**Classroom microscope: product brief**

**Who and why**
- Schools and colleges need a robust monocular compound microscope, lit by a built-in LED, for glass slides in transmitted light.
- Pupils of 12 and over use it daily. Teachers carry it by one hand.

**What it must do**
- Magnify 40x to 1000x in four steps. An object in view at one power stays in view at the next.
- Bring any point of a slide to the axis, with its position readable to 0.2 mm.
- Fine focus readable to 0.003 mm or finer. Focus must not drift.
- Open at least 25 mm more room between specimen and objective than at focus.
- Viewing tube 25 to 45 degrees above horizontal. It turns to face a partner.
- Slide clip opens with one finger, under 4 N.
- Brightness adjustable.

**What it must fit**
- Slides 76 x 26 x 1 mm, cover glass 0.17 mm.
- RMS objectives: 160 mm tube length, 45 mm from shoulder to specimen.
- Eyepieces of 23.2 mm.
- Our 6 V, 2 A mains adapter, 5.5 x 2.1 mm plug.

**Limits**
- Cupboard bay 350 deep, 250 wide, 410 mm high, with the slide centred and the tube forward.
- Mass up to 5.5 kg.
- Stands on a 10 degree slope.

**Abuse and surroundings**
- Focus knobs turned against their stops with 1 N m, stage knobs with 0.2 N m.
- Driving a specimen and a strong objective together must break neither.
- Indoors, 5 to 35 °C. Drips from wet slides; wiping with 70% ethanol.

**Business**
- 5,000 a year.
- Middle price: cost matters, but so do years of service.
- We are an instrument maker with a general machine shop and assembly benches. The usual trade suppliers provide plastics, rubber, sheet metal, castings, forgings, extrusions, springs, finishing, optics and electronics.

The designer's answer:

**What 1000x asks of the mechanics**

A 10x eyepiece with an 18 mm field stop, behind objectives of 4x, 10x, 40x and 100x, gives the four powers. At 100x the visible field is only 18 / 100 = 0.18 mm wide. Play of 0.04 mm in the stage would throw the image across a fifth of it. The 100x front also works about 0.1 mm above the cover glass. So the stage needs ways without play, the focus needs a very slow drive, and everything near the slide must be thin.

**The stage moves, the eye stays**

I could focus by moving the tube or the stage. A moving tube carries the eyepiece up and down with it, and a pupil's brow then leans on the part being focused. I move the stage and leave arm, nosepiece and head fixed.

The stand is one hollow aluminium die casting: base, rear wings, column and arm. A stand bolted from plates needs less tooling, but puts more joints between objective and stage. At 5,000 a year the die pays. The arm's side walls start at 2.8 mm, which keeps the mass down. Only the seats of nosepiece, head, focus guide and sleeves are milled. A window of about 64 x 52 mm through the arm is for the carrying hand, but adult hands are some 70 to 95 mm broad, so it must grow until four fingers pass.

The tube rises at 30 degrees. At 45 degrees it would stand about 390 mm high, still inside the cupboard, but 30 degrees brings the eyepiece down to 366 mm for a seated pupil. One prism makes the 60 degree bend. The head has a ring dovetail behind which three screws catch; slackening one lets it turn.

**Two speeds on one rack**

A 95 mm long aluminium slide runs in a 60 degree dovetail, with a brass gib to take up play. Its rack meets a pinion of module 0.5 and 19 teeth: 29.8 mm a turn, so about one turn of the coarse knob covers the 30 mm of travel.

For fine focus, a micrometer screw on a second slide is the obvious rival. With a 0.5 mm pitch and 100 divisions it reads 0.005 mm, which misses the target, and it adds another way under the stage. Instead, four meshes of 14 to 49 teeth sit inside the right coarse knob. They reduce by (49/14)^4 = 150, so a fine turn lifts the stage 0.2 mm and one of 100 divisions is 0.002 mm.

The coarse knob is the carrier of these gears. Friction brakes it while the fine knob turns; turned by hand, it takes the whole train round. A hollow shaft joins both coarse knobs to the carrier, so the stage's weight keeps every tooth on one flank, whichever knob is used.

A wave washer set to 60 N supplies the brake. At a mean radius of 15.9 mm and an assumed friction of 0.15 it holds 60 x 0.15 x 15.9 = 143 N mm. A 1.5 kg stage pulls 14.7 x 4.75 = 70 N mm.

Against a stop, 1 N m loads the last gear tooth with 1000 / 9.8 = 102 N. On 2.5 mm of face at module 0.4 that is about 102 / (2.5 x 0.4 x 0.35) = 290 MPa. This calls for hardened alloy steel, and metal injection moulding makes such small double gears in quantity. The first gear carries almost nothing and is moulded nylon.

**A stage without play**

Plain dovetails would be cheaper, but they need running clearance. Each stage way instead has two rows of caged 2.5 mm balls between hard 1 mm wires. One rail of each way is pressed against its balls and then screwed tight, which removes play and later wear. The wires carry the balls, so the rails can be plain aluminium bar.

Travel is 76 mm across and 53 mm fore and aft. Two coaxial knobs drive it through pinions and brass racks. Millimetre scales with verniers read 0.1 mm.

The slide lies against two jaws milled to 0.8 mm, and a sprung finger presses its corner. Jaws and finger stand 1.1 mm above the stage, below the top of the cover glass at 1.17 mm, and pass 0.17 mm under the focused 100x.

**Changing and protecting the objectives**

A straight slider for four 23 mm barrels at 24 mm pitch needs a 72 mm stroke. A turret of 62.5 mm diameter does the same by turning. It leans 20 degrees, so the idle objectives point back under the arm, away from the slide. A ball race under a cone centres it, and a sprung ball drops into a notch for each power. Each thread is cut while its own notch locates the turret, so errors between notches do not reach the image.

The stop screw sits 0.1 mm above focus, where a standard cover glass just meets the 100x. For thicker slides the 40x and 100x tips retreat up to 2.5 mm against a spring, with an estimated 2 N.

**Light**

The LED shines through a 40 mm collector, a ten-leaf iris and a two-lens condenser with an estimated focal length of 11.7 mm. The collector's 38 mm opening, some 100 mm below, is imaged at about 38 x 11.7 / (100 - 11.7) = 5 mm, enough for the 4x field of 4.5 mm. A current sink sets 0.05 to 0.75 A. The LED's 3.3 x 0.75 = 2.5 W passes through an aluminium slug into the steel bottom plate.

Adapters of other voltages have the same plug. At 12 V the current sink would turn (12 - 3.3) x 0.75 = 6.5 W into heat, against 2 W at 6 V, which could burn a pupil or start a fire. So the driver board has an over-voltage cut-off at its input: a transistor in series with the supply, which a voltage detector switches off above 7 V. Its parts are rated for 40 V. Just below 7 V the sink makes (7 - 3.3) x 0.75 = 2.8 W, the most it has to bear. Every board is tried at 12 V before it is fitted. The model shows the board without its small components, the current sink and the cut-off among them. Both circuits, and how the sink sheds its heat, must be worked out before release.

**How the pieces are made**

- Stand, head, stage plate, bracket and condenser carrier are die-cast, with draft and milling stock on their seats.
- The rear cover, focus knobs and light housing are moulded in ABS with even walls.
- Most round metal parts are turned. Pinions are hobbed, with run-out for the hob, and racks are milled.
- Metal guides and rails start as sawn lengths of extrusion or bar, so the ways on a piece can be milled in one clamping.
- Slide holder, finger, cages and bottom plate are stamped.
- Lenses, prism, LED, switch, potentiometer, socket, balls, wave washers and standard screws are bought.

**Order of assembly**

The rack is shimmed on its slide. Guide and slide enter the stand from below, and the focus drive follows from both sides. The stage is built on the bench with its condenser and screwed to the slide. Light housing, board, switch and rear cover come next, then the LED on its bottom plate, and the feet. Last come nosepiece, objectives, head and eyepiece.

**Check against the brief**

- Four powers, 40x to 1000x, with the RMS thread, 45 mm distance, 160 mm tube and 23.2 mm eyepiece: met by layout; image quality to be tested.
- Object stays in view between powers: to be tested.
- Any point of the slide: not shown at its ends. The 76 mm travel just reaches both on nominal sizes, so it must grow by the tolerances of jaws and stop. Position reads to 0.1 mm: met.
- Fine focus: met, 0.002 mm a division. No drift: to be tested, with twice the needed friction by estimate.
- Room under the objective: met, the stage goes 29.9 mm below focus.
- Tube: met, 30 degrees, and it turns.
- Clip: met by calculation. About 70 N mm at full opening over a 25 mm lever is 2.8 N.
- Adapter: met. 6 x 0.75 = 4.5 W from a 12 W supply. Brightness: not shown until the current sink is designed.
- Cupboard: met, 311 x 218 x 366 mm. At the end of its travel the slide carriage reaches almost 148 mm to the right, so it must be run in first.
- Mass: met, 4.7 kg.
- Carrying by one hand: not met until the window grows.
- Slope: to be tested. If the centre of mass lies 80 mm behind the optical axis, the line between the feet is about 52 mm from it, which holds up to 52 / tan 10° = 295 mm of height.
- Knob abuse: to be tested. The gear teeth have margin on paper: 290 MPa against about 900 MPa yield for quenched and tempered 42CrMo4.
- Running into an objective: to be tested.
- 5 to 35 °C, drips and ethanol: to be tested. The slots on the light housing have floors, but nothing is sealed.
- Price: not costed.
- Years of service: not shown. Focus drive, stage ways and turret need a wear test.

One more weak spot stays open. The iris lies about 13 mm below the condenser's focal plane, so at 4x it also trims the field. The iris must move up to that plane, or other lenses must bring the plane down to it.

design.py (build123d, millimetres) builds the pieces and their assembly, and ends with product, the parts list, where each made piece names the folder of its shop programs. Its other words: bodies: what moves as one, the first standing still; joins: how the copies of a body hold; joints: a tree, each at 0 in the pose drawn; stops: copies that meet at the end of a range; loops: pins that close a linkage; couples: gears, screws, belts and cables; followers: pushed along until they touch; springs: their two ends; cables: drawn only; order: each copy with the way it comes from, and how far; show: about six seconds of the product at work; along: threaded on before the wire is fixed; yearly: how many are made in a year; spec: the ratings, loads, sizes and flows of such a product. Part 1 of 5:

FILE: design.py
"""Monocular compound microscope with LED illumination. The optical axis is z; the user sits at -x."""
from collections import namedtuple
from functools import cache
from math import acos, atan, atan2, copysign, cos, degrees, pi, radians, sin, tan

from build123d import *


# A hole's kind: through, blind, flat (floor), sink (90 degree cone), ream, ream blind, tap, tap blind.
Bore = namedtuple("Bore", "at way d depth kind")
Thread = namedtuple("Thread", "male d pitch z0 z1 angle under", defaults=(60, 0))
# Profiles are (diameter, z) with z rising; a third number is the radius of the arc that ends there.
Turned = namedtuple("Turned", "outside inside threads knurl", defaults=((), (), None))
Gear = namedtuple("Gear", "module teeth shift helix", defaults=(0, 0))
Rack = namedtuple("Rack", "gear start end first last height width holes")
Lens = namedtuple("Lens", "d edge below above")  # each face bulges so far; minus is hollow
UP, DOWN, BACK, FRONT, LEFT, RIGHT = (0, 0, 1), (0, 0, -1), (1, 0, 0), (-1, 0, 0), (0, 1, 0), (0, -1, 0)
SIDES = (1, -1)
ON_Z = (Align.CENTER, Align.CENTER, Align.MIN)
CUT, SMOOTH = Mode.SUBTRACT, "tangent arc"

RMS, RMS_UNDER = 20.32, 0.08  # RMS thread (ISO 8038), 36 to the inch, 55 degrees; a full-form insert cuts the objective's so much under size, crest included
PITCH = {1.6: 0.35, 2: 0.4, 2.5: 0.45, 3: 0.5, 4: 0.7, 5: 0.8, RMS: 0.706, 28: 1}
BACKLASH = 0.04
FLANK = tan(radians(30))  # the focus and the condenser slide in 60 degree dovetails
WAY_PLAY, STOCK = 0.04, 0.4
TICK_DEPTH, DRIVER_SLOT = 0.15, 1
WAVE, WAVE_PRESS = 0.5, 0.3  # fitted height of the small wave washers, and how far all are drawn into their seats

# Stand. Outlines are (x, z); four numbers are an arc through the first point to the second.
FOOT_H, HALF, ARM_TOP, DRAFT, BEVEL = 7, 40.5, 281, 0.8, (2, 2.2)
FOCUS_X, FOCUS_Z, BOSS_R, BOSS_Y = 118, 63, 36.5, 44
BASE_FRONT, BASE_LEAN, ARM_FRONT, ARM_LEAN = -63, 16, -43.5, 11.5
DECK = [(88, 71.5), (8, 47, -70, 38.5)]
SPINE = [(201.2, 0), (201, 95), (SMOOTH, 162.5, 218), (SMOOTH, 83, ARM_TOP)]
STAND_SIDE = [(-70, 0), *SPINE, (-50, ARM_TOP), (-50, 256), (-10, 256), (SMOOTH, 66, 250.5), (SMOOTH, 106, 226), (SMOOTH, 130.3, 150), (SMOOTH, 128, 85), *DECK]
ARM_ROOM = [(22, 290), (22, 258.6), (44, 257, 66.5, 254.3), (89.5, 246.3, 109, 228.5), (127.3, 192, 134.2, 150), (133.8, 120, 132, 85), (131.5, 72), (132.5, -20), (260, -20), (260, 290)]
ARM_ROOM_HALF, ARM_ROOF = 37.7, 278
COLUMN_X, COLUMN_TOP, COLUMN_ROOF, COLUMN_HALF, COLUMN_SILL, WALL_X = 94.5, 155.5, 151, 37, 72, 127
PAD_D, PAD_H = 12, 0.4  # the focus guide lies on four milled pads
WINDOW_W, WINDOW_Z, WINDOW_H, WINDOW_R = 52, 200, 64, 6  # the carrying window
WING = [(139, 4), (197, 4), (197, 80, 186.5, 163), (166, 152.5), (162.5, 70, 139, 4)]
WING_Y, WING_LEAN = 88, 13.2
WING_ROOM = [(FOOT_H - 2, 145, 193), (40, 159, 192.5), (80, 169, 192), (120, 171.5, 189), (151, 173, 184.5)]  # z, from x, to x
INSERT = [(151, 5), (191, 5), (191, 76, 184, 152), (171, 145.5), (171.5, 110, 170, 77), (164, 40, 151, 5)]  # x, up the wing
INSERT_T = 1.2
SWITCH_X, SWITCH_Z, SWITCH_CUT = 66.5, 20, (19.4, 13)  # the standard cut-out of a 21 x 15 rocker switch
DIMMER_X, DIMMER_Y, DIMMER_Z, DIMMER_D, DIMMER_H = 62, 26.5, 12, 35, 11
STOP_X, STOP_L = 107.5, 16
PLATE_T, PLATE_HALF = 1, 38.5
FRONT_FEET = [(-40, s * 24) for s in SIDES]
REAR_FEET, FOOT_PITCH = [(168, s * 75) for s in SIDES], 26
FOOT_SCREWS = FRONT_FEET + [(x + s * FOOT_PITCH / 2, y) for x, y in REAR_FEET for s in SIDES]
COVER_SCREWS = [(192, 45), (184, 150), (120, 250)]  # x, z
COVER_HALF, COVER_FROM, JACK = 35.8, 89.5, (198.5, -22, 22)  # the socket takes the standard 5.5 x 2.1 plug of a 6 V 2 A mains adapter
GROMMET, GROMMET_WALL = (132.1, -22, 15), 3.5  # the supply's wires pass the column's wall
BOARD_Z, BOARD_AT, BOARD_SIZE, BOARD_T = DIMMER_Z + 28.6, (52, -3), (44, 62), 1.6
BOARD_SCREWS, BOARD_PADS = [(39, s * 23) for s in SIDES], [(70, 10), (70, 5.2), (33, 2.4), (33, -2.4)]  # pads: supply and LED, plus first
POT_PINS, POT_LUGS = [(7.5, 2.5 * k) for k in (-1, 0, 1)], [(0, s * 4.8) for s in SIDES]  # a standard 9 mm potentiometer
HOUSING_SCREWS, HOUSING_SEAT = [(33, s * 15) for s in SIDES], 46
HOUSING_TOP, HOUSING_HALF, HOUSING_END, DECK_END, COLLECTOR_Z = 61.5, 35, 81, 45, 66
LAMP_WALL = [(28.5, 59.5), (30.5, 59.5), (30.3, 71), (27, 78), (23.7, 78), (23.5, 81), (21.3, 81), (20.1, COLLECTOR_Z), (19, COLLECTOR_Z), (19, 64), (22, 64), (23, 76), (25.8, 76), (28.3, 70.5)]
FILTER_NOTCH = [(-10.5, 82), (-4, 78.6), (4, 78.6), (10.5, 82)]  # lets the fingers lift a filter off the rim
HEAT_SINK = Turned([(33, 0), (34, 0.5), (34, 11.5), (33, 12)])
LED_PITCH, SINK_PITCH, SINK_H = 19, 22, 12  # a standard 20 mm star is held by the notches in its rim
VENTS, VENT_L, VENT_W = [(59, 7 * k) for k in range(-3, 4)], 28, 3
VENT_DEPTH = 0.6  # the slots of the light housing have floors, which keep spills off the board

# Focus slide
LIFT_UP, LIFT_DOWN = 24.1, 5.9
SLIDE_X, SLIDE_Z, SLIDE_TOP, GUIDE_Z, GUIDE_TOP = 90, 26, 121, 14, 150
WAY_X, WAY_DEPTH, WAY_NECK, RACK_SEAT, RACK_SHIM = 96, 8, 17, 108.75, 0.5  # the shims are picked on the bench, by a gauge from the guide's back to the rack
WAY_FLOOR, WAY_WIDE, WAY_MOUTH = WAY_X + WAY_DEPTH, WAY_NECK + WAY_DEPTH * FLANK, WAY_NECK + 0.3 * FLANK + WAY_PLAY
SLIDE_HALF = [(SLIDE_X, 32.5), (WAY_X, 32.5), (WAY_X, WAY_NECK), (WAY_FLOOR, WAY_WIDE), (WAY_FLOOR, 12), (WAY_X + 1, 12), (WAY_X + 1, 5), (RACK_SEAT, 5)]
SLIDE_SECTION = SLIDE_HALF + [(x, -y) for x, y in SLIDE_HALF[::-1]]
GUIDE_SECTION = [(WAY_X + 0.3, WAY_MOUTH), (WAY_FLOOR, WAY_WIDE + WAY_PLAY), (WAY_FLOOR, 6), (115, 6), (115, -6), (WAY_FLOOR, -6), (WAY_FLOOR, -26), (WAY_X + 0.3, -26),
                 (WAY_X + 0.3, -32), (110, -32), (110, -14), (WALL_X, -14), (WALL_X, 14), (110, 14), (110, 32), (WAY_X + 0.3, 32)]
GIB_SECTION = [(WAY_X + 0.3, -WAY_MOUTH), (WAY_FLOOR, -WAY_WIDE - WAY_PLAY), (WAY_FLOOR, -25), (WAY_X + 0.3, -25)]
GIB_X, GIB_SCREWS = 100, (137, 111.5, 86, 45)
GUIDE_SCREWS = [(s * 9, z) for z in (85, 135) for s in SIDES]
BRACKET_SCREWS, BRACKET_SEAT = [(s * 27.5, z) for z in (82, 107) for s in SIDES], 85.5
BRACKET_FRONT, BRACKET_POST, BRACKET_BEAM, BRACKET_FOOT, BRACKET_HALF = 50.5, 83, 118.5, 67.5, 33.2

# Focus drive, z from the middle of the stand outward
# A hollow shaft joins both coarse knobs to the braked gear case, so the stage's weight keeps every tooth on one flank
FOCUS_PINION, SMALL, LARGE = Gear(0.5, 19), Gear(0.4, 14, 0.3), Gear(0.4, 49, -0.3)  # four meshes: 150 to 1, 0.2 mm a turn
PLANET = SMALL.module * (SMALL.teeth + LARGE.teeth) / 2
GEAR_Z, GEAR_STEP, SMALL_W, LARGE_W, LONG_Z, OUTPUT_Z = 64.4, 3.1, 3.5, 2.5, 61.2, 61.4
LONG_W, GEAR_BORE = GEAR_Z + SMALL_W - LONG_Z, 3.03  # gears are honed and bushes reamed to run on ground 3 mm stock
HUB_Z, HUB_FACE, KNOB_WEB, KNOB_FACE, KNOB_SCREW_R, FINE_FLOOR, FINE_END = 56.2, 61, 78, 80.5, 19, 100, 108.5
HUB_RIM, YOKE_T, YOKE_W, YOKE_L, HUB_SCREW_Z, THRUST_T = 64.3, 3, 12, 45, 70.7, 0.5
KNOB_SEAT = HUB_RIM + YOKE_T
RING_W, RING_BACKED, KNOB_PAD, TICKS = 10.5, 0.5, 0.8, 100
TENSION_WAVE = (29, 34.6, 0.4, 1.7)  # 3.8 high when free, 29 N/mm: 60 N as set, 45 to 95 N over the ring's range
FINE_WAVE, BUSH_FACE, DISC_D, DISC_T = (10, 12.6, 0.2, 0.8), 81.3, 13.5, 0.5  # 1.18 high when free: 15 N between a brass bush and a keyed steel disc
KEYED_D, KEYED_T, KEY_D, KEY_FLAT, KEY_Z = 34.8, 0.5, 18.4, 8, (53, HUB_Z - THRUST_T)  # the keyed washer keeps the knob's drag off the tension ring
KEYED_Z, DISC_Z = HUB_Z - TENSION_WAVE[-1] - KEYED_T, BUSH_FACE + FINE_WAVE[-1]
FINE_FLAT, PLANET_TOP = GEAR_Z + 3 * GEAR_STEP, GEAR_Z + 4 * GEAR_STEP + 0.1
FOCUS_RACK = Rack(FOCUS_PINION, -37, 19, -18, 6, 4, 10, [Bore((x, 0.5, 5), RIGHT, 3, 4.5, "tap") for x in (-33, 15)])
SLEEVE = Turned([(11.4, 6), (12, 6.3), (12, 35), (13.4, 35), (14.05, 36), (14.05, BOSS_Y), (18.6, BOSS_Y), (20, 44.7), (20, 52.2), (KEY_D, KEY_Z[0]), (KEY_D, KEY_Z[1]), (11.95, KEY_Z[1]),
                 (11.95, 60.5), (11.4, 60.8)], [(8, 6), (8, 60.8)], [Thread(True, 20, 1, BOSS_Y, KEY_Z[0])])
PINION_SHAFT = Turned([(7.4, -60), (7.95, -59.7), (7.95, -5.9), (10.5, -5.9), (10.5, 5.9), (7.95, 5.9), (7.95, 63.7), (7.6, OUTPUT_Z + LARGE_W)], [(6, -60), (6, OUTPUT_Z + LARGE_W)])
COARSE_SHAFT = Turned([(5, -75), (5.46, -74.7), (5.46, -61), (5.5, -60), (5.5, HUB_RIM), (4.95, HUB_RIM), (4.95, KNOB_SEAT)], [(3.5, -75), (3.5, KNOB_SEAT)])
NOTCH_FLOOR, NOTCH_W = 2.4, 4  # the left hub's screw seats in a notch
PINION_FLAT, FINE_KEY, RING_THREAD = 3.6, 1, Thread(False, 20, 1, 0, KEYED_Z - BOSS_Y - RING_BACKED)
OUTPUT_BORE = (7.93, PINION_FLAT - 0.01)  # broached, and pressed on the flat with retaining compound, so it has no play
FINE_SHAFT = Turned([(2.3, -105), (3, -104.65), (3, 104.65), (2.3, 105)], (), [Thread(True, 3, 0.5, -105, -98), Thread(True, 3, 0.5, 98, 105)])
HUB_FLANGE = [(51.4, HUB_Z), (52, 56.5), (52, 60.7), (51.4, HUB_FACE), (46, HUB_FACE)]
GEAR_HUB = Turned([*HUB_FLANGE, (46, HUB_RIM)], [(12, HUB_Z), (12, HUB_FACE), (32.6, HUB_FACE), (32.6, HUB_RIM)])
DRIVE_HUB = Turned([*HUB_FLANGE, (46, KNOB_SEAT), (19, KNOB_SEAT), (19, 74.5), (18, 75)], [(12, HUB_Z), (12, 61.5), (5.5, 61.5), (5.5, 75)])
SHAFT_BUSH = Turned([(5.6, KNOB_WEB), (6.08, 78.3), (6.08, KNOB_FACE), (DISC_D, KNOB_FACE), (DISC_D, BUSH_FACE), (9.8, BUSH_FACE), (9.8, 81.8)],
                    [(GEAR_BORE, KNOB_WEB), (GEAR_BORE, 81.8)], (), (6.08, 78.3, 80.1))
KNOB_SCREWS = [(0, s * KNOB_SCREW_R) for s in SIDES]
GEAR_HUB_HOLES = [*(Bore((*p, HUB_RIM), DOWN, 3, HUB_RIM - HUB_Z, "tap") for p in KNOB_SCREWS), Bore((PLANET, 0, HUB_Z), UP, 2.98, HUB_FACE - HUB_Z, "ream")]
DRIVE_HUB_HOLES = [*(Bore((*p, KNOB_SEAT), DOWN, 3, KNOB_SEAT - HUB_Z, "tap") for p in KNOB_SCREWS), Bore((9.5, 0, HUB_SCREW_Z), FRONT, 4, 7.7, "tap")]
YOKE_HOLES = [Bore((0, 0, KNOB_SEAT), DOWN, 5, YOKE_T, "ream"), *(Bore((*p, KNOB_SEAT), DOWN, 3.1, YOKE_T, "through") for p in KNOB_SCREWS)]

# Stage, z from the underside of the fixed plate
STAGE_Z, STAGE_FRONT, STAGE_REAR, STAGE_HALF, STAGE_R, STAGE_LOW, STAGE_TOP, STAGE_SKIN = 132, -50, 82, 70, 7, 0.8, 17, 13.5  # its sides have draft
BED_FRONT, BED_REAR, BED_HALF, BED_T, BED_OPENING, BED_ROOF = -48, 85, 43.5, 6, 38, 6.5
FORE, AFT, CROSS_RIGHT, CROSS_LEFT = 41, 12, 56, 20
OPENING_W, STOP_Y, STOP_W, FORE_STOP_Z, CROSS_STOP_Z = 27, 31, 4, 10.4, 13.3
CROSS_FRONT, CROSS_REAR, CROSS_SEAT, CROSS_FLOOR, CROSS_TOP, CROSS_FROM, CROSS_TO, END_T = 61.2, 74.7, 11.2, 11.5, 17.3, -89.5, 53.5, 2
CROSS_X = (CROSS_FRONT + CROSS_REAR) / 2
# Each way is two rows of caged balls between four hard wires. One rail of each is pressed against its balls and then screwed tight, which takes out all play and wear
RACE_BALL, RACE_WIRE, RACE_W, RACE_FLOOR, RACE_GAP = 2.5, 1, 3.5, 1.72, 0.8  # a groove's width, and its floor from the balls' line
FORE_RACE_Z, CROSS_RACE_Z, FORE_WIRE_L, CROSS_WIRE_L, FORE_CAGE_X, CROSS_CAGE_Y, SLIDE_WIRE_Y = 3.4, 14.3, 120, 136, 15, -9, -15
CAGE_BALLS, CAGE_L, CAGE_W, CAGE_T = [8.4 * (k - 3.5) for k in range(8)], 64, 4.8, 0.3
WAY_HALF, WAY_FRONT, WAY_REAR = BED_HALF + RACE_GAP, CROSS_FRONT - RACE_GAP, CROSS_REAR + RACE_GAP
SIDE_RAIL_W, SIDE_RAIL_SEAT, SIDE_RAIL_SCREWS = 9.5, (-40.3, 71.5, 12), [(x, 49.6) for x in (-30, 12, 54)]  # the seat: from x, to x, width
REAR_RAIL_SCREWS = [(79.2, 29 * k) for k in range(-2, 3)]
RACK_GROOVE, CROSS_STOP = (WAY_FRONT + 4, 8, 8.2), (70.5, -56, 5)  # x, width, floor; the stop screw's seat
STAGE_POCKETS = {STAGE_SKIN: [(-46, 57.5, -41.3, 27), (-46, 57, 35, 46.9), (-46, -16, 20, 38), (45, 57, 20, 38), (-12, 41, 29.2, 32.8), (-45, 56, 52.3, 66), (-45, 50.5, -66, -47.3), (46, 54.5, -66, -62)],
                 11: [(48, 59.5, -49.9, -46.9)], BED_ROOF - STOCK: [(-46.8, 78, 40, 65)],
                 CROSS_STOP[2]: [(65, 78, -65, -47.3), (57, 70, -49.6, -47.6)]}  # by their roof: from x, to x, from y, to y
CONTROL_X, CONTROL_Y = 57.5, -56.5
FORE_PINION, CROSS_PINION = Gear(0.5, 27, 0, 20), Gear(0.5, 16, 0, 20)
FORE_RACK_SCREWS, CROSS_RACK_SCREWS, SIDE_SCREW_Y, CROSS_SCREW_X = (18, 64), (-76, -2), -38, 65.5
HOLDER_SCREWS = [(65.5, 9.5), (65.5, 47.5)]
BED_SCREWS = [(x, s * 27.5) for x in (57, 77) for s in SIDES]
VERNIER_X, VERNIER_L = -19, 13
VERNIER_SECTION = [(-30.5, 0), (-70.5, 0), (-70.5, STAGE_TOP), (-75.5, STAGE_TOP), (-75.5, -3), (-30.5, -3)]
FORE_SCALE, VERNIER_SCALE, CROSS_SCALE, CROSS_VERNIER = (-35.5, 1, 64), (-23.5, 0.9, 11), (-70, 1, 86), (41, 0.9, 11)  # first tick, pitch, count
FORE_TICKS, VERNIER_TICKS = Pos(0, 0.3 - STAGE_HALF, STAGE_TOP), Pos(2 * VERNIER_X, -70.5, STAGE_TOP) * Rot(0, 0, 180)
CROSS_TICKS, RAIL_TICKS = Pos(CROSS_REAR, 0, CROSS_TOP) * Rot(0, 0, 90), Pos(WAY_REAR, 0, STAGE_TOP) * Rot(0, 0, -90)
POST = Turned([(7.4, -53), (7.95, -52.7), (7.95, -47.8), (7.6, -47.8), (7.6, -46.9), (7.95, -46.9), (7.95, 0.5), (9.97, 0.5), (9.97, 2.9), (9.2, 2.9), (9.2, 6.1), (9.97, 6.1), (9.97, 8), (9.4, 8.3)],
              [(4, -53), (4, 8.3)])  # grooves for a DIN 471 circlip and for the set screw
BARREL = Turned([(9.5, -46), (9.96, -45.7), (9.96, -3.5), (15.4, -3.5), (15.4, 0.5)], [(8, -46), (8, 0.5)])
AXLE = Turned([(3.9, -72), (3.9, 8.3), (9.5, 8.3), (9.5, 11.3)])
FORE_KNOB = Turned([(29, -56), (29, -37.5), (17, -37.5), (17, -31.8), (16.4, -31.5)], [(18, -56), (18, -46), (10, -46), (10, -31.5)])
CROSS_KNOB = Turned([(26, -77), (26, -59.5), (12, -59.5), (12, -53.5)], [(4, -77), (4, -53.5)])
KNOB_FLUTES, FLUTE_R, FLUTE_DEPTH = 18, 2, 0.6

# Slide holder, for a standard slide of 76 x 26 x 1
HOLDER_T, FINGER_T, PIVOT, FINGER_SWING, PIN_R = 2, 1, (59, 85), 25, 6.5
JAW, JAW_T, JAW_END, FINGER_DROP = (40, -20), 0.8, 51.5, 2.2  # jaws and finger stand 1.1 over the stage, lower than a cover glass, so they pass under every objective
HOLDER = [(2, -30, 2), (70.2, -30, 3), (70.2, 96, 10), (48, 96, 10), (48, 76, 3), (52, 70, 3), (52, 63, 3), (JAW[0], 58, 2), (*JAW, 1), (2, JAW[1], 2)]  # x, y, corner radius
FINGER_HUB = [(-13, -9.5, 0), (9.7, -9.5, 9), (9.7, 9, 8), (-4, 22, 5), (-11, 22, 0), (-11, 14, 0), (-9.5, 12, 1), (-9.5, 0, 2), (-13, -2.5, 0)]
FINGER_BLADE = [(0, -2.5), (-27, -24, -39, -63), (-37.5, -65, -35.5, -63), (-22, -28, 0, -9.5)]  # from the end of the joggle
FINGER_ARM, FINGER_TAB, TAB_END = (-13, -9.5, -2.5), (-11, 14, 22), [(0, 22), (-4, 18, 0, 14)]
JOGGLE_ANGLE, TAB_ANGLE, TAB_L, BEND_R = 25, 30, 5, 1.5
SPRING_PIN_AT = 140  # degrees round the pivot from the stop pin
WIRE, COIL_R, COIL_PITCH, LEG, PRELOAD = 0.8, 3.7, 0.85, 6, 30
PIVOT_CAP = Turned([(3.6, 0), (4.04, 0.3), (4.04, HOLDER_T), (4.9, HOLDER_T), (4.9, 3.1), (19, 3.1), (19, 7), (2, 8.2, 38)])
CAP_ROOM = (8.2, 6.7)  # radius, roof
THUMB_SCREW = Turned([(2.3, -6.5), (3, -6.15), (3, -1), (2.3, -1), (2.3, 0), (5.5, 0), (5.5, 2), (7.2, 2), (7.8, 2.3), (7.8, 6), (6.8, 6.5)], (), [Thread(True, 3, 0.5, -6.5, -1)], (7.8, 2.3, 6))
STOP_NUT = Turned([(7.4, 0), (8, 0.3), (8, 2.7), (7.4, 3)], [(4, 0), (4, 3)], [Thread(False, 4, 0.7, 0, 3)], (8, 0.3, 2.7))

# Condenser, in the stage's frame
CONDENSER_PINION, CONDENSER_X, CONDENSER_Z, CONDENSER_DROP, CARRIER_TEETH = Gear(0.4, 17), 36.5, -11.5, 8, (-4, 9)
BLOCK_X, BLOCK_H, RAIL_X, CARRIER_H, CARRIER_NECK, CARRIER_STEP, CARRIER_RING = 30, 21, 25.5, 16.5, 12, 20, (44, 5)
CARRIER_WIDE = 18 + (BLOCK_X - RAIL_X) * FLANK
CARRIER_WAY = [(RAIL_X - 0.5, 30), (RAIL_X - 0.5, 18 - 0.5 * FLANK), (BLOCK_X, CARRIER_WIDE), (BLOCK_X, 3), (40, 3), (40, 30)]
BLOCK_SECTION = [(BLOCK_X, 28), (BLOCK_X, 3.5), (34, 3.5), (34, -3.5), (BLOCK_X, -3.5), (BLOCK_X, -28.5), (17.5, -28.5), (17.5, -33.5), (48.5, -33.5), (48.5, 28)]
RAIL_SECTION = [(RAIL_X, 18 + WAY_PLAY), (BLOCK_X, CARRIER_WIDE + WAY_PLAY), (BLOCK_X, 28), (RAIL_X, 28)]
RAIL_Y, RAIL_SCREWS, BLOCK_SCREWS = 24, (-3.2, -17.8), [(44, s * 18) for s in SIDES]
LOCK_X, LOCK_Z, EAR_H, DROP_PIN = 23, -10.5, 15.5, (-11, -12)
LOCK_SCREW = Turned([(2.6, 0), (3, 0.2), (3, 14), (4, 14.5), (4, 22.8), (3, 22.8), (3, 24), (5.5, 24), (6, 24.3), (6, 33.7), (5.5, 34)], (), [Thread(True, 4, 0.7, 14, 22.8)], (6, 24.3, 33.7))
CONDENSER_SHAFT = Turned([(7.6, -3.4), (7.6, 3.9), (4.95, 3.9), (4.95, 33.7), (4.56, 33.9), (4.56, 45.5), (4, 46)], (), (), (4.56, 37, 45.5))  # the raised knurl passes the bush
BUSH, BUSH_SCREW_Y = Turned([(7.5, 3.9), (7.96, 4.3), (7.96, 28), (9, 28), (9, 33.5)], [(5, 3.9), (5, 33.5)]), 12  # a slip fit, held by a set screw
IRIS_BASE, IRIS_FLOOR, RING_Z, IRIS_ROOF, RING_T, LEAF_T, ABBE_SEATS = -27, -23.9, -23.3, -22.2, 1, 0.05, (6, 16.8)
CENTRING, CENTRING_R = (75, 180, 285), 15.5  # three set screws in a groove centre the condenser and hold it with its lever to the front
CONDENSER = Turned([(45.9, IRIS_ROOF), (45.9, -19), (49.5, -19), (49.5, -17.3), (48.9, -17), (39, -17), (39, -5), (32.4, -5), (32.4, -3.9), (2 * CENTRING_R, -3.9), (2 * CENTRING_R, -1.2),
                    (32.4, -1.2), (32.4, -0.3), (31.8, 0), (30, 0), (30, 9), (19, ABBE_SEATS[1])],
                   [(30, IRIS_ROOF), (30, -6), (28.1, -6), (28.1, ABBE_SEATS[0]), (26.4, ABBE_SEATS[0]), (26.4, 7), (15.1, 13.6), (15.1, 14.75), (11.6, 16.5), (11.6, ABBE_SEATS[1])])
IRIS_CASE = Turned([(48.9, IRIS_BASE), (49.5, -26.7), (49.5, -19)], [(28, IRIS_BASE), (28, IRIS_FLOOR), (44.4, IRIS_FLOOR), (44.4, RING_Z), (46, RING_Z), (46, -19)])
LEAVES, LEAF_R, LEAF_W, LEAF_SPAN, LEAF_TILT, STUD_D, STUD_L = 10, 18, 8, 137, 0.7, 1.5, 1.1  # the iris closes from 28 to 1.6
IRIS_SWING = 180 - LEAF_SPAN
LEVER_W, LEVER_REACH, LEVER_ANGLE, LEVER_L = 4, 27, 62, 6.5
LEVER, LEVER_END = (-LEVER_REACH, -LEVER_W / 2, LEVER_W / 2), [(0, LEVER_W / 2), (-LEVER_W / 2, 0, 0, -LEVER_W / 2)]
FILTER_PIVOT, FILTER_T, FILTER_LEDGE, FILTER_SWING, FILTER_STOP = (4, -21.3), 3, 0.8, 218, 4.8  # swung out, its seat is clear of the iris and the stage's control passes behind it

# Nosepiece, z along its leaning axis from the circle of the objectives' shoulders
LEAN, PORT_R, SHOULDER_Z, STUD_Z, DISH_Z, NOSE_FACE, NOSE_FLOOR, DETENT_R, DETENT_AT = 20, 19.5, 219, 9, 12, 17, 21, 22, 135
TURRET_RACE, TURRET_BALLS, BALL_SPACER_T, TURRET_WASHERS = 28.7, 36, 1.5, -3.3  # the balls run in the corner of the turret's rim, under a cone on the dish, which centres it
TURRET = Turned([(17, -4), (60.6, 3.9, 58), (61, 6.5), (62.5, 7), (62.5, 12), (61, 12.5), (61, 14)],
                [(14.4, -4), (14.4, TURRET_WASHERS), (8, TURRET_WASHERS), (8, STUD_Z - 0.3), (10.6, STUD_Z - 0.3), (10.6, DISH_Z), (2 * TURRET_RACE, DISH_Z), (2 * TURRET_RACE, 14)], (), (62.5, 7, 12))
DISH = Turned([(10, STUD_Z), (10, 12.2), (49, 12.2), (49, 13.7), (52.27, 13.7), (54.27, 14.7), (57, 14.7), (57, 16.7), (56.4, NOSE_FACE)])
STUD = Turned([(13, -7), (14, -6.5), (14, -4.6), (7.85, -4.6), (7.85, STUD_Z), (3.9, STUD_Z), (3.9, 10.3), (5, 10.3), (5, 16.3), (4, 16.8)], (), [Thread(True, 5, 0.8, 10.3, 16.8)])
DETENT_BALL, DETENT_DEPTH, DETENT_L, DETENT_SEAT = 3, 1.4, 0.8, 2.2  # the ball slides in a reamed bore and drops into radial vee notches
DETENT_Z = DISH_Z - DETENT_DEPTH + DETENT_BALL / 2 ** 0.5
DETENT_SPRING_D, DETENT_WIRE, DETENT_FITTED, DETENT_FREE = 2.8, 0.4, 5.48, 7  # 4 N in a notch
DISH_SCREWS, DISH_PINS = [(4, s * 16) for s in SIDES], [(12, s * 13) for s in SIDES]

# Objectives, z from the shoulder
# The lenses give power, aperture and focus
SEAT_4, SEATS_10, SEATS_40, SEATS_100 = -9, (-33.8, -24.8), (-42.85, -40.8, -36), (-44.5, -44.1, -42.4, -38.6)
MOUNT = Turned([(18.3, -6.2), (19, -5.85), (19, -2.7), (18.2, -2.7), (18.2, -1.7), (23, -1.7), (23, 0), (19.2, 0), (19.2, 1.2), (RMS, 1.2), (RMS, 4), (19.3, 4.5)],
               [(10.5, -6.2), (10.5, 4.5)], [Thread(True, 19, 0.5, -6.2, -2.7), Thread(True, RMS, PITCH[RMS], 1.2, 4.5, 55, RMS_UNDER)])
MOUTH, MOUTH_THREAD = [(18.5, -8), (18.5, -7), (19, -7), (19, -1.7)], [Thread(False, 19, 0.5, -7, -1.7)]
BARREL_4 = Turned([(18.5, -24), (23, -21.5), (23, -1.7)], [(8, -24), (8, SEAT_4), (10, SEAT_4), (10, -8), *MOUTH], MOUTH_THREAD)
BARREL_10 = Turned([(18, -37.5), (23, -35), (23, -1.7)], [(12, -37.5), (12, -35), (14, -35), (14, -8), *MOUTH], MOUTH_THREAD)
BARREL_LONG = Turned([(17.5, -42), (23, -39.5), (23, -1.7)], [(15, -42), (15, -39), (18, -39), (18, -8), *MOUTH], MOUTH_THREAD)
FIXED_CELL = Turned([(9, -38.4), (11.95, -37.7), (11.95, -35), (13.9, -35), (13.9, -23)], [(6.5, -38.4), (6.5, SEATS_10[0]), (8, SEATS_10[0]), (8, SEATS_10[1]), (10, SEATS_10[1]), (10, -23)])
CELL_STOP, CELL_SHIM = -39, 0.2  # the shim under a sprung cell is picked to make it parfocal
SPRUNG = [(13, -43.2), (14.9, -42.7), (14.9, CELL_STOP + CELL_SHIM), (17.97, CELL_STOP + CELL_SHIM), (17.97, -28), (13, -28), (13, -8.7)]
# Each front lens lies in a recess of the tip, against a shoulder and just behind the metal rim
DRY_CELL, OIL_CELL = [Turned([tip, *SPRUNG], [(d, z) for d, *ends in zip(bores, (tip[1], *seats), (*seats, SPRUNG[-1][1])) for z in ends])
                      for tip, seats, bores in (((6, -44.45), SEATS_40, (4, 3.6, 6, 8)), ((4.4, -44.73), SEATS_100, (3, 2.3, 4, 6, 8)))]
CELL_SEAT, CELL_TRAVEL, SPRING_D, SPRING_WIRE, SPRING_L, SPRING_FREE = -28, 2.5, 16, 0.8, 21.8, 30

# Head, z from its seat
SEAT_Z, SEAT_H, SEAT_R, SEAT_SCREW_R, CLAMP_Z = ARM_TOP + 0.8, 10, 37, 31.5, -5
SEAT = Turned([(73.3, -SEAT_H), (73.9, -9.7), (73.9, -0.3), (73.3, 0)], [(50.5, -SEAT_H), (50.5, -0.5), (51.5, 0)])
SPIGOT_R, SPIGOT_H, SPIGOT_CONE, HEAD_PLATE = 21.95, 9.8, 9, 4  # three screws catch 1.4 deep behind the ring dovetail
HEAD_ROOF = [(88, 2.4), (34, 45.9, -22, 60.4)]
HEAD_FRONT, HEAD_REAR, HEAD_RIM, HEAD_WALL, HEAD_FACE, HEAD_BEVEL = -44.8, 81, 0.3, 2.5, 5.5, 1
HEAD_SCREWS = [(x, s * y) for x, y in ((-22, 27), (62, 29)) for s in SIDES]
INCLINE, KNEE_Z, TUBE_SEAT, TUBE_L, PRISM_RISE, PRISM_L, PRISM_W = 30, 11.6, 37.5, 51, 4.5, 40, 22  # with the prism's glass, the standard tube length of 160
PRISM_Z, PRISM_REAR = KNEE_Z + PRISM_RISE, PRISM_RISE / tan(radians(INCLINE))
FENCE_H, FENCE_HALF, FENCE_RELIEF = 3, PRISM_W / 2 + 0.03, 4
TUBE = Turned([(26.6, -5.5), (28, -4.8), (28, -1.6), (26.5, -1.6), (26.5, 0), (41, 0), (41, 1), (31.5, 10.5), (30, 13), (30, 50), (28, TUBE_L)],
              [(21, -5.5), (21, 24), (23.2, 24), (23.2, 50.5), (24.2, TUBE_L)], [Thread(True, 28, 1, -5.5, -1.6)])  # takes a standard 23.2 eyepiece
FIELD_STOP, FIELD_SEAT, EYE_SEAT = (18, -10), -1.8, 25.95  # the 18 mm field lies in the focus of a 10x eyepiece
EYEPIECE = Turned([(22.2, -20), (23.15, -19.5), (23.15, 0), (29, 0), (30, 0.5), (30, 23.3), (29, 23.8)],
                  [(20, -20), (20, -11), (18, -10.5), FIELD_STOP, (19, -9.7), (19, FIELD_SEAT), (20.1, FIELD_SEAT), (20.1, 14.5), (23.25, 14.5), (23.25, 16.5), (24, 16.5), (24, 23.8)],
                  [Thread(False, 24, 0.75, 16.5, 23.8)])
EYE_CAP = Turned([(23, 17.5), (24, 18), (24, 22.6), (22.9, 22.6), (22.9, 24.1), (28.5, 24.1), (28.5, 25), (31, 25.3), (31, 29), (29, 30)],
                 [(20.1, 17.5), (20.1, EYE_SEAT), (16, EYE_SEAT), (16, 29), (18, 30)], [Thread(True, 24, 0.75, 17.5, 22.6)])  # it clamps the lenses before its flange seats
SPACER = Turned([(20, 0), (20, 20)], [(19, 0), (18, 6), (18, 20)])
FIELD_LENS, EYE_LENS, COLLECTOR = Lens(20, 1.6, 0, 1.65), Lens(20, 5.2, 2.5, 0.8), Lens(40, 2, 0, 9)
ABBE_LOWER, ABBE_TOP, ABBE_BEVEL = Lens(28, 1.8, 9, 0), Lens(15, 3, 7.5, 0), 2  # f 11.7, which fills the 4x field; NA 1.25 in oil
DOUBLET_10, DOUBLET_8, DOUBLET_6 = Lens(9.98, 3, 0.1, 0.95), Lens(7.98, 2.8, 0.1, 0.75), Lens(5.98, 2.7, 0.12, 0.9)
DRY_FRONT, MENISCUS, OIL_FRONT, OIL_PLATE = Lens(3.98, 1.2, 0, 1.28), Lens(3.98, 0.5, -0.4, 0.9), Lens(1.4, 0.2, 0, 0.7), Lens(2.98, 0.2, 0, 0)


def polar(r, angle):
    return r * cos(radians(angle)), r * sin(radians(angle))


def pitch_r(gear):
    return gear.module * gear.teeth / 2 / cos(radians(gear.helix))


def inward(r, angle, z, d, depth, kind):
    return Bore((*polar(r, angle), z), (*polar(-1, angle), 0), d, depth, kind)


def placed(frame, hole):
    axis = Axis(hole.at, hole.way).located(frame)
    return hole._replace(at=tuple(axis.position), way=tuple(axis.direction))


# Frames of the sub-assemblies
STAGE, HEAD = Pos(0, 0, STAGE_Z), Pos(0, 0, SEAT_Z)
CONTROL, FINGER = STAGE * Pos(CONTROL_X, CONTROL_Y), STAGE * Pos(*PIVOT, CROSS_TOP)
KNOBS = [Pos(FOCUS_X, 0, FOCUS_Z) * Rot(s * 90, 0, 0) for s in SIDES]  # right, with the gears; left
NOSE = Pos(0, 0, SHOULDER_Z) * Rot(0, -LEAN, 0) * Pos(PORT_R, 0, 0)
PORTS = [Rot(0, 0, 90 * k) * Pos(-PORT_R, 0, 0) * Rot(0, LEAN, 0) for k in range(4)]  # 100x, 4x, 10x, 40x
SLANT = Pos(0, 0, KNEE_Z) * Rot(0, INCLINE - 90, 0) * Pos(0, 0, TUBE_SEAT)
WING_FACE = Pos(0, -WING_Y, FOOT_H) * Rot(90 - WING_LEAN, 0, 0)
FORE_LINE, CROSS_LINE = CONTROL_Y + pitch_r(FORE_PINION), CONTROL_X + pitch_r(CROSS_PINION)
# A race runs along its x; its y points from the bed or the cross slide to the stage plate
FORE_RACES = [Pos(FORE_CAGE_X, s * (BED_HALF + RACE_GAP / 2), FORE_RACE_Z) * Rot(90 - s * 90, 0, 0) for s in SIDES]  # left, right
CROSS_RACES = [Pos(x - s * RACE_GAP / 2, 0, CROSS_RACE_Z) * Rot(0, 0, 90) * Rot(90 - s * 90, 0, 0) for s, x in zip(SIDES, (CROSS_FRONT, CROSS_REAR))]  # front, rear
CAGES = FORE_RACES + [race * Pos(CROSS_CAGE_Y, 0) for race in CROSS_RACES]
CARRIER_LINE = CONDENSER_X - pitch_r(CONDENSER_PINION)
CARRIER_TIP = CARRIER_LINE + CONDENSER_PINION.module
# Each iris leaf rises from its pivot over its neighbours to the stud that the ring drives.
LEAF = Pos(LEAF_R, 0, IRIS_FLOOR + 0.07) * Rot(0, 0, 180) * Rot(0, -LEAF_TILT, 0) * Rot(0, 0, -90 - LEAF_SPAN / 2) * Pos(-LEAF_R, 0)
PIVOT_STUD, DRIVE_STUD = LEAF * Pos(LEAF_R, 0, -STUD_L), LEAF * Pos(*polar(LEAF_R, LEAF_SPAN), LEAF_T)
LEVER_GAP = [(LEVER_W / 2 / sin(radians(IRIS_SWING)) + x, y) for x, y in (polar(40, 180 - IRIS_SWING), (0, 0), polar(40, 180 + IRIS_SWING))]

# Holes
FORE_RACK = Rack(FORE_PINION, -16.5, 44.5, -9, 26, 14.5, 3, [Bore((CONTROL_X - x, FORE_LINE - SIDE_SCREW_Y, 3), DOWN, 3.4, 3, "through") for x in FORE_RACK_SCREWS])
CROSS_RACK = Rack(CROSS_PINION, -26, 61, -14, 35, 6, 3, [Bore((y - CONTROL_Y, CROSS_LINE - CROSS_SCREW_X, 3), DOWN, 2, 3, "tap") for y in CROSS_RACK_SCREWS])
SEAT_ANGLES = (90, 210, 330)
SEAT_SCREWS = [polar(SEAT_SCREW_R, a) for a in SEAT_ANGLES]
SLEEVE_SEATS = [Bore((FOCUS_X, -BOSS_Y, FOCUS_Z), LEFT, 14, 2 * BOSS_Y, "ream")]
HEAD_WELL = Bore((0, 0, SEAT_Z), DOWN, 2 * SEAT_R, SEAT_H, "flat")
GUIDE_PADS = [Bore((WALL_X - 1, y, z), BACK, PAD_D + 2, 1, "flat") for y, z in GUIDE_SCREWS]
STAND_HOLES = [*(Bore((*p, SEAT_Z - SEAT_H), DOWN, 3, 7, "tap blind") for p in SEAT_SCREWS),
               *(Bore((*p, FOOT_H + PLATE_T), UP, 3, 7, "tap blind") for p in FOOT_SCREWS),
               *(Bore((*p, BOARD_Z), UP, 3, 7.5, "tap blind") for p in BOARD_SCREWS),
               *(Bore((*p, HOUSING_SEAT), UP, 3.4, 8, "through") for p in HOUSING_SCREWS),
               *(Bore((x, 0, z), FRONT, 3, 7, "tap blind") for x, z in COVER_SCREWS),
               *(Bore((137, y, z), FRONT, 4.5, 10, "through") for y, z in GUIDE_SCREWS),
               *(Bore((GIB_X, 1 - BOSS_Y, z), LEFT, 3.5, 10, "through") for z in GIB_SCREWS),  # the lowest lies behind the tension ring
               *(placed(NOSE, Bore((*p, NOSE_FLOOR), DOWN, 3.4, 4, "through")) for p in DISH_SCREWS),
               *(placed(NOSE, Bore((*p, NOSE_FACE), UP, 2, 4, "through")) for p in DISH_PINS),
               placed(NOSE, Bore((*polar(DETENT_R, DETENT_AT), NOSE_FACE), UP, 3.2, DETENT_SEAT, "blind")),
               Bore((GROMMET[0] + 1, *GROMMET[1:]), FRONT, 8, 6, "through"),
               Bore((STOP_X, 0, COLUMN_TOP), DOWN, 4, 5, "tap")]
SINK_HOLES = [*(Bore((s * SINK_PITCH / 2, 0, 0), UP, 3, 6, "tap blind") for s in SIDES), *(Bore((0, s * LED_PITCH / 2, SINK_H), DOWN, 3, 6, "tap blind") for s in SIDES)]
SLIDE_HOLES = [*(Bore((SLIDE_X, y, z), BACK, 4, 6, "tap") for y, z in BRACKET_SCREWS),
               *(Bore((SLIDE_X, 0, FOCUS_Z + h.at[0]), BACK, *size) for h in FOCUS_RACK.holes for size in ((3.4, 19.5, "through"), (6, 7.5, "flat")))]
LOW_STOP = Bore((WALL_X, 0, SLIDE_Z - LIFT_DOWN - 1.5), FRONT, 3, 12, "through")
GUIDE_HOLES = [*(Bore((WALL_X, y, z), FRONT, 4, 7.5, "tap blind") for y, z in GUIDE_SCREWS), *(Bore((GIB_X, -32, z), LEFT, 3, 6, "tap") for z in GIB_SCREWS),
               LOW_STOP, Bore((FOCUS_X, -14, FOCUS_Z), LEFT, 13, 28, "through")]
GIB_HOLES = [Bore((GIB_X, -25, z), LEFT, 3.1, 1, "flat") for z in GIB_SCREWS]
BRACKET_HOLES = [*(Bore((*p, STAGE_Z), DOWN, 3, 8.5, "tap blind") for p in BED_SCREWS),
                 *(Bore((BRACKET_POST - 1, y, z), BACK, *size) for y, z in BRACKET_SCREWS for size in ((4.5, 8, "through"), (7.5, BRACKET_SEAT - BRACKET_POST + 1, "flat")))]
BED_HOLES = [*(Bore((*p, BED_T), DOWN, *size) for p in BED_SCREWS + BLOCK_SCREWS for size in ((3.4, BED_T, "through"), (6, 3.2, "flat"))),
             *(Bore((x, SIDE_SCREW_Y, BED_T), DOWN, 3, BED_T, "tap") for x in (*FORE_RACK_SCREWS, VERNIER_X)), Bore((0, STOP_Y, BED_T), DOWN, 3, BED_T, "tap")]
STAGE_HOLES = [Bore((CONTROL_X, CONTROL_Y, STAGE_LOW), UP, 10, CROSS_FLOOR - STAGE_LOW, "flat"), Bore(CROSS_STOP, UP, 3, CROSS_SEAT + STOCK - CROSS_STOP[2], "tap"),
               *(Bore((*p, BED_ROOF), UP, 3, 6.5, "tap blind") for p in SIDE_RAIL_SCREWS), *(Bore((*p, CROSS_SEAT), DOWN, 2, 5.2, "tap blind") for p in REAR_RAIL_SCREWS),
               Bore((CONTROL_X, -STAGE_HALF, 4.5), LEFT, 3, 9, "tap")]
SIDE_RAIL_HOLES = [Bore((*p, STAGE_LOW), UP, *size) for p in SIDE_RAIL_SCREWS for size in ((3.5, BED_ROOF - STAGE_LOW, "through"), (6, 3.1, "flat"))]
REAR_RAIL_HOLES = [Bore((*p, STAGE_TOP), DOWN, *size) for p in REAR_RAIL_SCREWS for size in ((2.4, STAGE_TOP - CROSS_SEAT, "through"), (4.2, 2.1, "flat"))]
# A cage travels half as far as its slide; a pin just beyond each end of that keeps it from creeping out
BED_PINS, CROSS_PINS = [[placed(cage, Bore((s * (CAGE_L + travel) / 2, -RACE_FLOOR, 0), RIGHT, 1, 3, "blind")) for cage in cages for s, travel in zip(SIDES, travels)]
                        for cages, travels in ((CAGES[:2], (AFT, FORE)), (CAGES[2:], (CROSS_RIGHT, CROSS_LEFT)))]
END_HOLES = [Bore((CROSS_X, CROSS_FROM - END_T, CROSS_RACE_Z), LEFT, *size) for size in ((2.2, END_T, "through"), (4.5, 2.25, "sink"))]
CROSS_HOLES = [*(Bore((*p, CROSS_TOP), DOWN, 3, CROSS_TOP - CROSS_FLOOR, "tap") for p in HOLDER_SCREWS),
               *(Bore((CROSS_SCREW_X, y, CROSS_TOP), DOWN, *size) for y in CROSS_RACK_SCREWS for size in ((2.4, CROSS_TOP - CROSS_FLOOR, "through"), (4.2, 2.4, "flat"))),
               Bore((CROSS_X, CROSS_FROM, CROSS_RACE_Z), LEFT, 2, 5, "tap blind")]
VERNIER_HOLES = [Bore((VERNIER_X, SIDE_SCREW_Y, 0), DOWN, 3.4, 3, "through")]
FORE_KNOB_HOLES = [inward(8.5, a, -34.5, 3, 4, "tap") for a in (270, 210)]
CROSS_KNOB_HOLES = [inward(13, 10, -66, 3, 11.7, "tap")]
HOLDER_HOLES = [Bore((*PIVOT, HOLDER_T), DOWN, 4, HOLDER_T, "ream"), Bore((PIVOT[0] + PIN_R, PIVOT[1], HOLDER_T), DOWN, 2, HOLDER_T, "ream"),
                Bore((*JAW, HOLDER_T), DOWN, 3, HOLDER_T, "flat")]  # the last clears the slide's corner
FINGER_HOLES = [Bore((*polar(PIN_R, SPRING_PIN_AT), FINGER_T), DOWN, 2, FINGER_T, "ream")]
BLOCK_HOLES = [*(Bore((*p, 0), DOWN, 3, 8.5, "tap blind") for p in BLOCK_SCREWS), *(Bore((BLOCK_X, s * RAIL_Y, z), BACK, 3, 6.5, "tap blind") for s in SIDES for z in RAIL_SCREWS),
               Bore((BLOCK_X, *DROP_PIN), BACK, 2, 4.5, "blind"), Bore((LOCK_X, -33.5, LOCK_Z), LEFT, 4, 5, "tap"), Bore((CONDENSER_X, 28, CONDENSER_Z), RIGHT, 8, 32, "ream blind"),
               Bore((CONDENSER_X, BUSH_SCREW_Y, -BLOCK_H), UP, 3, 6, "tap")]
CARRIER_HOLE = Bore((0, 0, -CARRIER_RING[1]), UP, 33, CARRIER_RING[1], "through")
CENTRING_HOLES = [inward(22.2, a, -CARRIER_RING[1] / 2, 2.5, 6, "tap") for a in CENTRING]
KNOB_HOLES = [Bore((0, 0, 0), UP, 4.5, 12, "ream blind")]
RAIL_HOLES = [Bore((RAIL_X, RAIL_Y, z), BACK, 3.4, 4.5, "through") for z in RAIL_SCREWS]
IRIS_SCREWS, IRIS_SCREW_Z = (0, 125, 235), -20.6

CONDENSER_HOLES = [inward(22.95, a, IRIS_SCREW_Z, 1.6, 3.5, "tap blind") for a in IRIS_SCREWS]
LEAF_PLACES = [360 / LEAVES * k for k in range(LEAVES)]
FILTER_PIN = Bore((FILTER_PIVOT[0] - FILTER_STOP, FILTER_PIVOT[1], IRIS_BASE), UP, 2, IRIS_FLOOR - IRIS_BASE, "through")
IRIS_HOLES = [*(Bore((*polar(LEAF_R, a), IRIS_BASE), UP, STUD_D + 0.1, IRIS_FLOOR - IRIS_BASE, "through") for a in LEAF_PLACES),
              Bore((*FILTER_PIVOT, IRIS_BASE), UP, 3, RING_Z - IRIS_BASE, "tap"), FILTER_PIN, *(inward(24.75, a, IRIS_SCREW_Z, 1.8, 2, "through") for a in IRIS_SCREWS)]
PORT_HOLES = [Bore((0, 0, -2), UP, 23.5, 2, "flat"), Bore((0, 0, 0), UP, 11, 16, "through"), Bore((0, 0, 0), UP, 19.6, 8.2, "flat"), Bore((0, 0, 0), UP, RMS, 5.6, "tap")]
DETENTS = [[(*polar(DETENT_R + s * DETENT_L / 2, DETENT_AT + 90 * k), DISH_Z) for s in SIDES] for k in range(4)]  # the ends of each notch
DISH_HOLES = [*(Bore((*p, NOSE_FACE), DOWN, 3, 5, "tap") for p in DISH_SCREWS), Bore((0, 0, NOSE_FACE), DOWN, 5, NOSE_FACE - STUD_Z, "tap"),
              *(Bore((*p, NOSE_FACE), DOWN, 2, 5, "through") for p in DISH_PINS),
              Bore((*polar(DETENT_R, DETENT_AT), NOSE_FACE), DOWN, DETENT_BALL + 0.02, 5, "ream"), Bore((-14, 0, NOSE_FACE), DOWN, 16, 5, "through")]
SEAT_CLAMPS = (270, 30, 150)
SEAT_HOLES = [*(Bore((*p, 0), DOWN, *size) for p in SEAT_SCREWS for size in ((3.4, SEAT_H, "through"), (6, 4, "flat"))), *(inward(SEAT_R, a, CLAMP_Z, 4, 13, "tap") for a in SEAT_CLAMPS)]
HEAD_BASE_HOLES = [Bore((*p, 0), UP, *size) for p in HEAD_SCREWS for size in ((3.4, HEAD_PLATE, "through"), (7, 3.5, "sink"))]
HEAD_HOLES = [Bore((*p, HEAD_PLATE), UP, 3, 7, "tap blind") for p in HEAD_SCREWS]
TUBE_HOLE = placed(SLANT, Bore((0, 0, 0), DOWN, 28, 6, "tap"))


# ---- Features that several pieces share

def outline(points):
    """A face from corners (x, y), arcs (x, y on the way, x, y at the end) and tangent arcs (SMOOTH, x, y)."""
    edges = []
    for a, b in zip(points, [*points[1:], points[0]]):
        if len(b) == 4:
            edges.append(Edge.make_three_point_arc(a[-2:], b[:2], b[2:]))
        elif len(b) == 3:
            edges.append(Edge.make_tangent_arc(a[-2:], edges[-1] % 1, b[1:]))
        elif a[-2:] != b:
            edges.append(Edge.make_line(a[-2:], b))
    face = Face(Wire(edges))
    return face if face.normal_at().Z > 0 else -face


def rounded(corners):
    """A face from corners (x, y, radius)."""
    with BuildSketch() as sketch:
        add(outline([c[:2] for c in corners]))
        for x, y, r in corners:
            if r:
                fillet(sketch.vertices().sort_by_distance((x, y, 0))[0], r)
    return sketch.face()


def inset(face, by):
    """The same lines and arcs, moved inward."""
    edges, points = face.outer_wire().order_edges(), []
    left = lambda edge, t: Vector(UP).cross(edge % t)
    for a, b in zip(edges, [*edges[1:], edges[0]]):
        middle, corner = a @ 0.5 + left(a, 0.5) * by, a @ 1 + (left(a, 1) + left(b, 0)) * by / (1 + left(a, 1).dot(left(b, 0)))
        points.append((corner.X, corner.Y) if a.geom_type == GeomType.LINE else (middle.X, middle.Y, corner.X, corner.Y))
    return outline(points)


def prism(face, plane, depth, taper=0):
    with BuildPart() as part:
        extrude(face, depth)
        if taper:
            draft(part.faces().sort_by(Axis.Z)[1:-1], Plane.XY, taper if depth > 0 else -taper)
    return plane * part.part


def crowned(face, half):
    """A side view, drafted both ways from the parting at y = 0."""
    with BuildPart() as part:
        add(prism(face, Plane.XZ, half, DRAFT))
        mirror(about=Plane.XZ)
    return part.part


def spun(points):
    """A solid about z from an outline of (radius, z)."""
    with BuildPart() as part:
        revolve(Plane.XZ * outline(points), Axis.Z)
    return part.part


def peg(at, way, d, length, taper=1):
    """A boss or core pin, d at its tip, that widens along way."""
    return Solid.make_cone(d / 2, d / 2 + length * tan(radians(taper)), length, Plane(at, z_dir=way))


def slab(x0, x1, y0, y1, z0, z1):
    return Solid.make_box(x1 - x0, y1 - y0, z1 - z0, Plane((x0, y0, z0)))


def drill_size(hole):
    if hole.kind.startswith("tap"):
        return round((hole.d - PITCH[hole.d]) * 20) / 20
    return round(hole.d - 0.2, 1) if hole.kind.startswith("ream") else hole.d


def drill_depth(hole):
    return hole.depth + (3 * PITCH[hole.d] if hole.kind == "tap blind" else 0)


def bored(holes):
    cutters = []
    for hole in holes:
        r, core, deep = hole.d / 2, drill_size(hole) / 2, drill_depth(hole)
        wall = [] if hole.kind == "sink" else [(r, hole.depth)]
        floor = [(core, hole.depth), (core, deep), (0, deep + 0.6 * core)] if hole.kind.endswith("blind") else [(0, hole.depth)]
        cutters.append(Plane(hole.at, z_dir=hole.way) * spun([(0, 0), (r, 0), *wall, *floor]))
    return cutters


def turned(shape, holes=()):
    inside = shape.inside or [(0, shape.outside[0][1]), (0, shape.outside[-1][1])]
    points = [(d / 2, *rest) for d, *rest in (*shape.outside, *inside[::-1], shape.outside[0])]
    with BuildPart() as part:
        with BuildSketch(Plane.XZ):
            with BuildLine():
                for a, b in zip(points, points[1:]):
                    RadiusArc(a[:2], b[:2], -b[2]) if len(b) == 3 else Line(a[:2], b)
            make_face()
        revolve(axis=Axis.Z)
        if shape.knurl:
            d, z0, z1 = shape.knurl
            with BuildSketch(Plane.XY.offset(z0 - 0.3)):
                with PolarLocations(d / 2, min(round(pi * d), 120)):
                    RegularPolygon(0.3, 4)
            extrude(amount=z1 - z0 + 0.6, mode=CUT)
        if holes:
            add(bored(holes), mode=CUT)
    return part.part


def profile(section, plane, length, holes):
    """A drilled length of one section."""
    with BuildPart() as part:
        add(prism(outline(section), plane, length))
        add(bored(holes), mode=CUT)
    return part.part


def toothed(gear, z, width, turn=0):
    """An involute gear with a tooth at the angle turn, half way up."""
    pitch, slope = pitch_r(gear), tan(radians(20)) / cos(radians(gear.helix))
    base, tip, root = pitch * cos(atan(slope)), pitch + gear.module * (1 + gear.shift), pitch - gear.module * (1.25 - gear.shift)
    at_base = (pi / 2 + 2 * gear.shift * tan(radians(20))) / gear.teeth - BACKLASH / 2 / pitch + slope - atan(slope)
    twist, low = degrees(width * tan(radians(gear.helix)) / pitch), max(base, root)

    def flank(r, side, k):
        roll = acos(min(base / r, 1))
        return polar(r, turn - twist / 2 + 360 * k / gear.teeth + side * degrees(at_base - tan(roll) + roll))

    points = []
    for k in range(gear.teeth):
        points += [flank(root, -1, k), flank(low, -1, k), flank((low + tip) / 2, -1, k) + flank(tip, -1, k),
                   flank(tip, 1, k), flank((low + tip) / 2, 1, k) + flank(low, 1, k), flank(root, 1, k)]
    face = Pos(0, 0, z) * outline(points)
    return Solid.extrude_linear_with_rotation(face, (0, 0, z), (0, 0, width), twist) if twist else Solid.extrude(face, (0, 0, width))


def rack_gaps(gear, first, last, width):
    """Tooth gaps along x, the pitch line at y = 0 and the teeth toward +y."""
    m, stretch, skew = gear.module, 1 / cos(radians(gear.helix)), width * tan(radians(gear.helix))
    half = lambda y: (pi * m / 4 + BACKLASH / 2 + y * tan(radians(20))) * stretch
    gap = outline([(s * half(y), y) for s, y in ((-1, -1.25 * m), (1, -1.25 * m), (1, 1.2 * m), (-1, 1.2 * m))])
    return [Solid.extrude(Pos(k * pi * m * stretch - skew / 2, 0) * gap, (skew, 0, width)) for k in range(first, last + 1)]
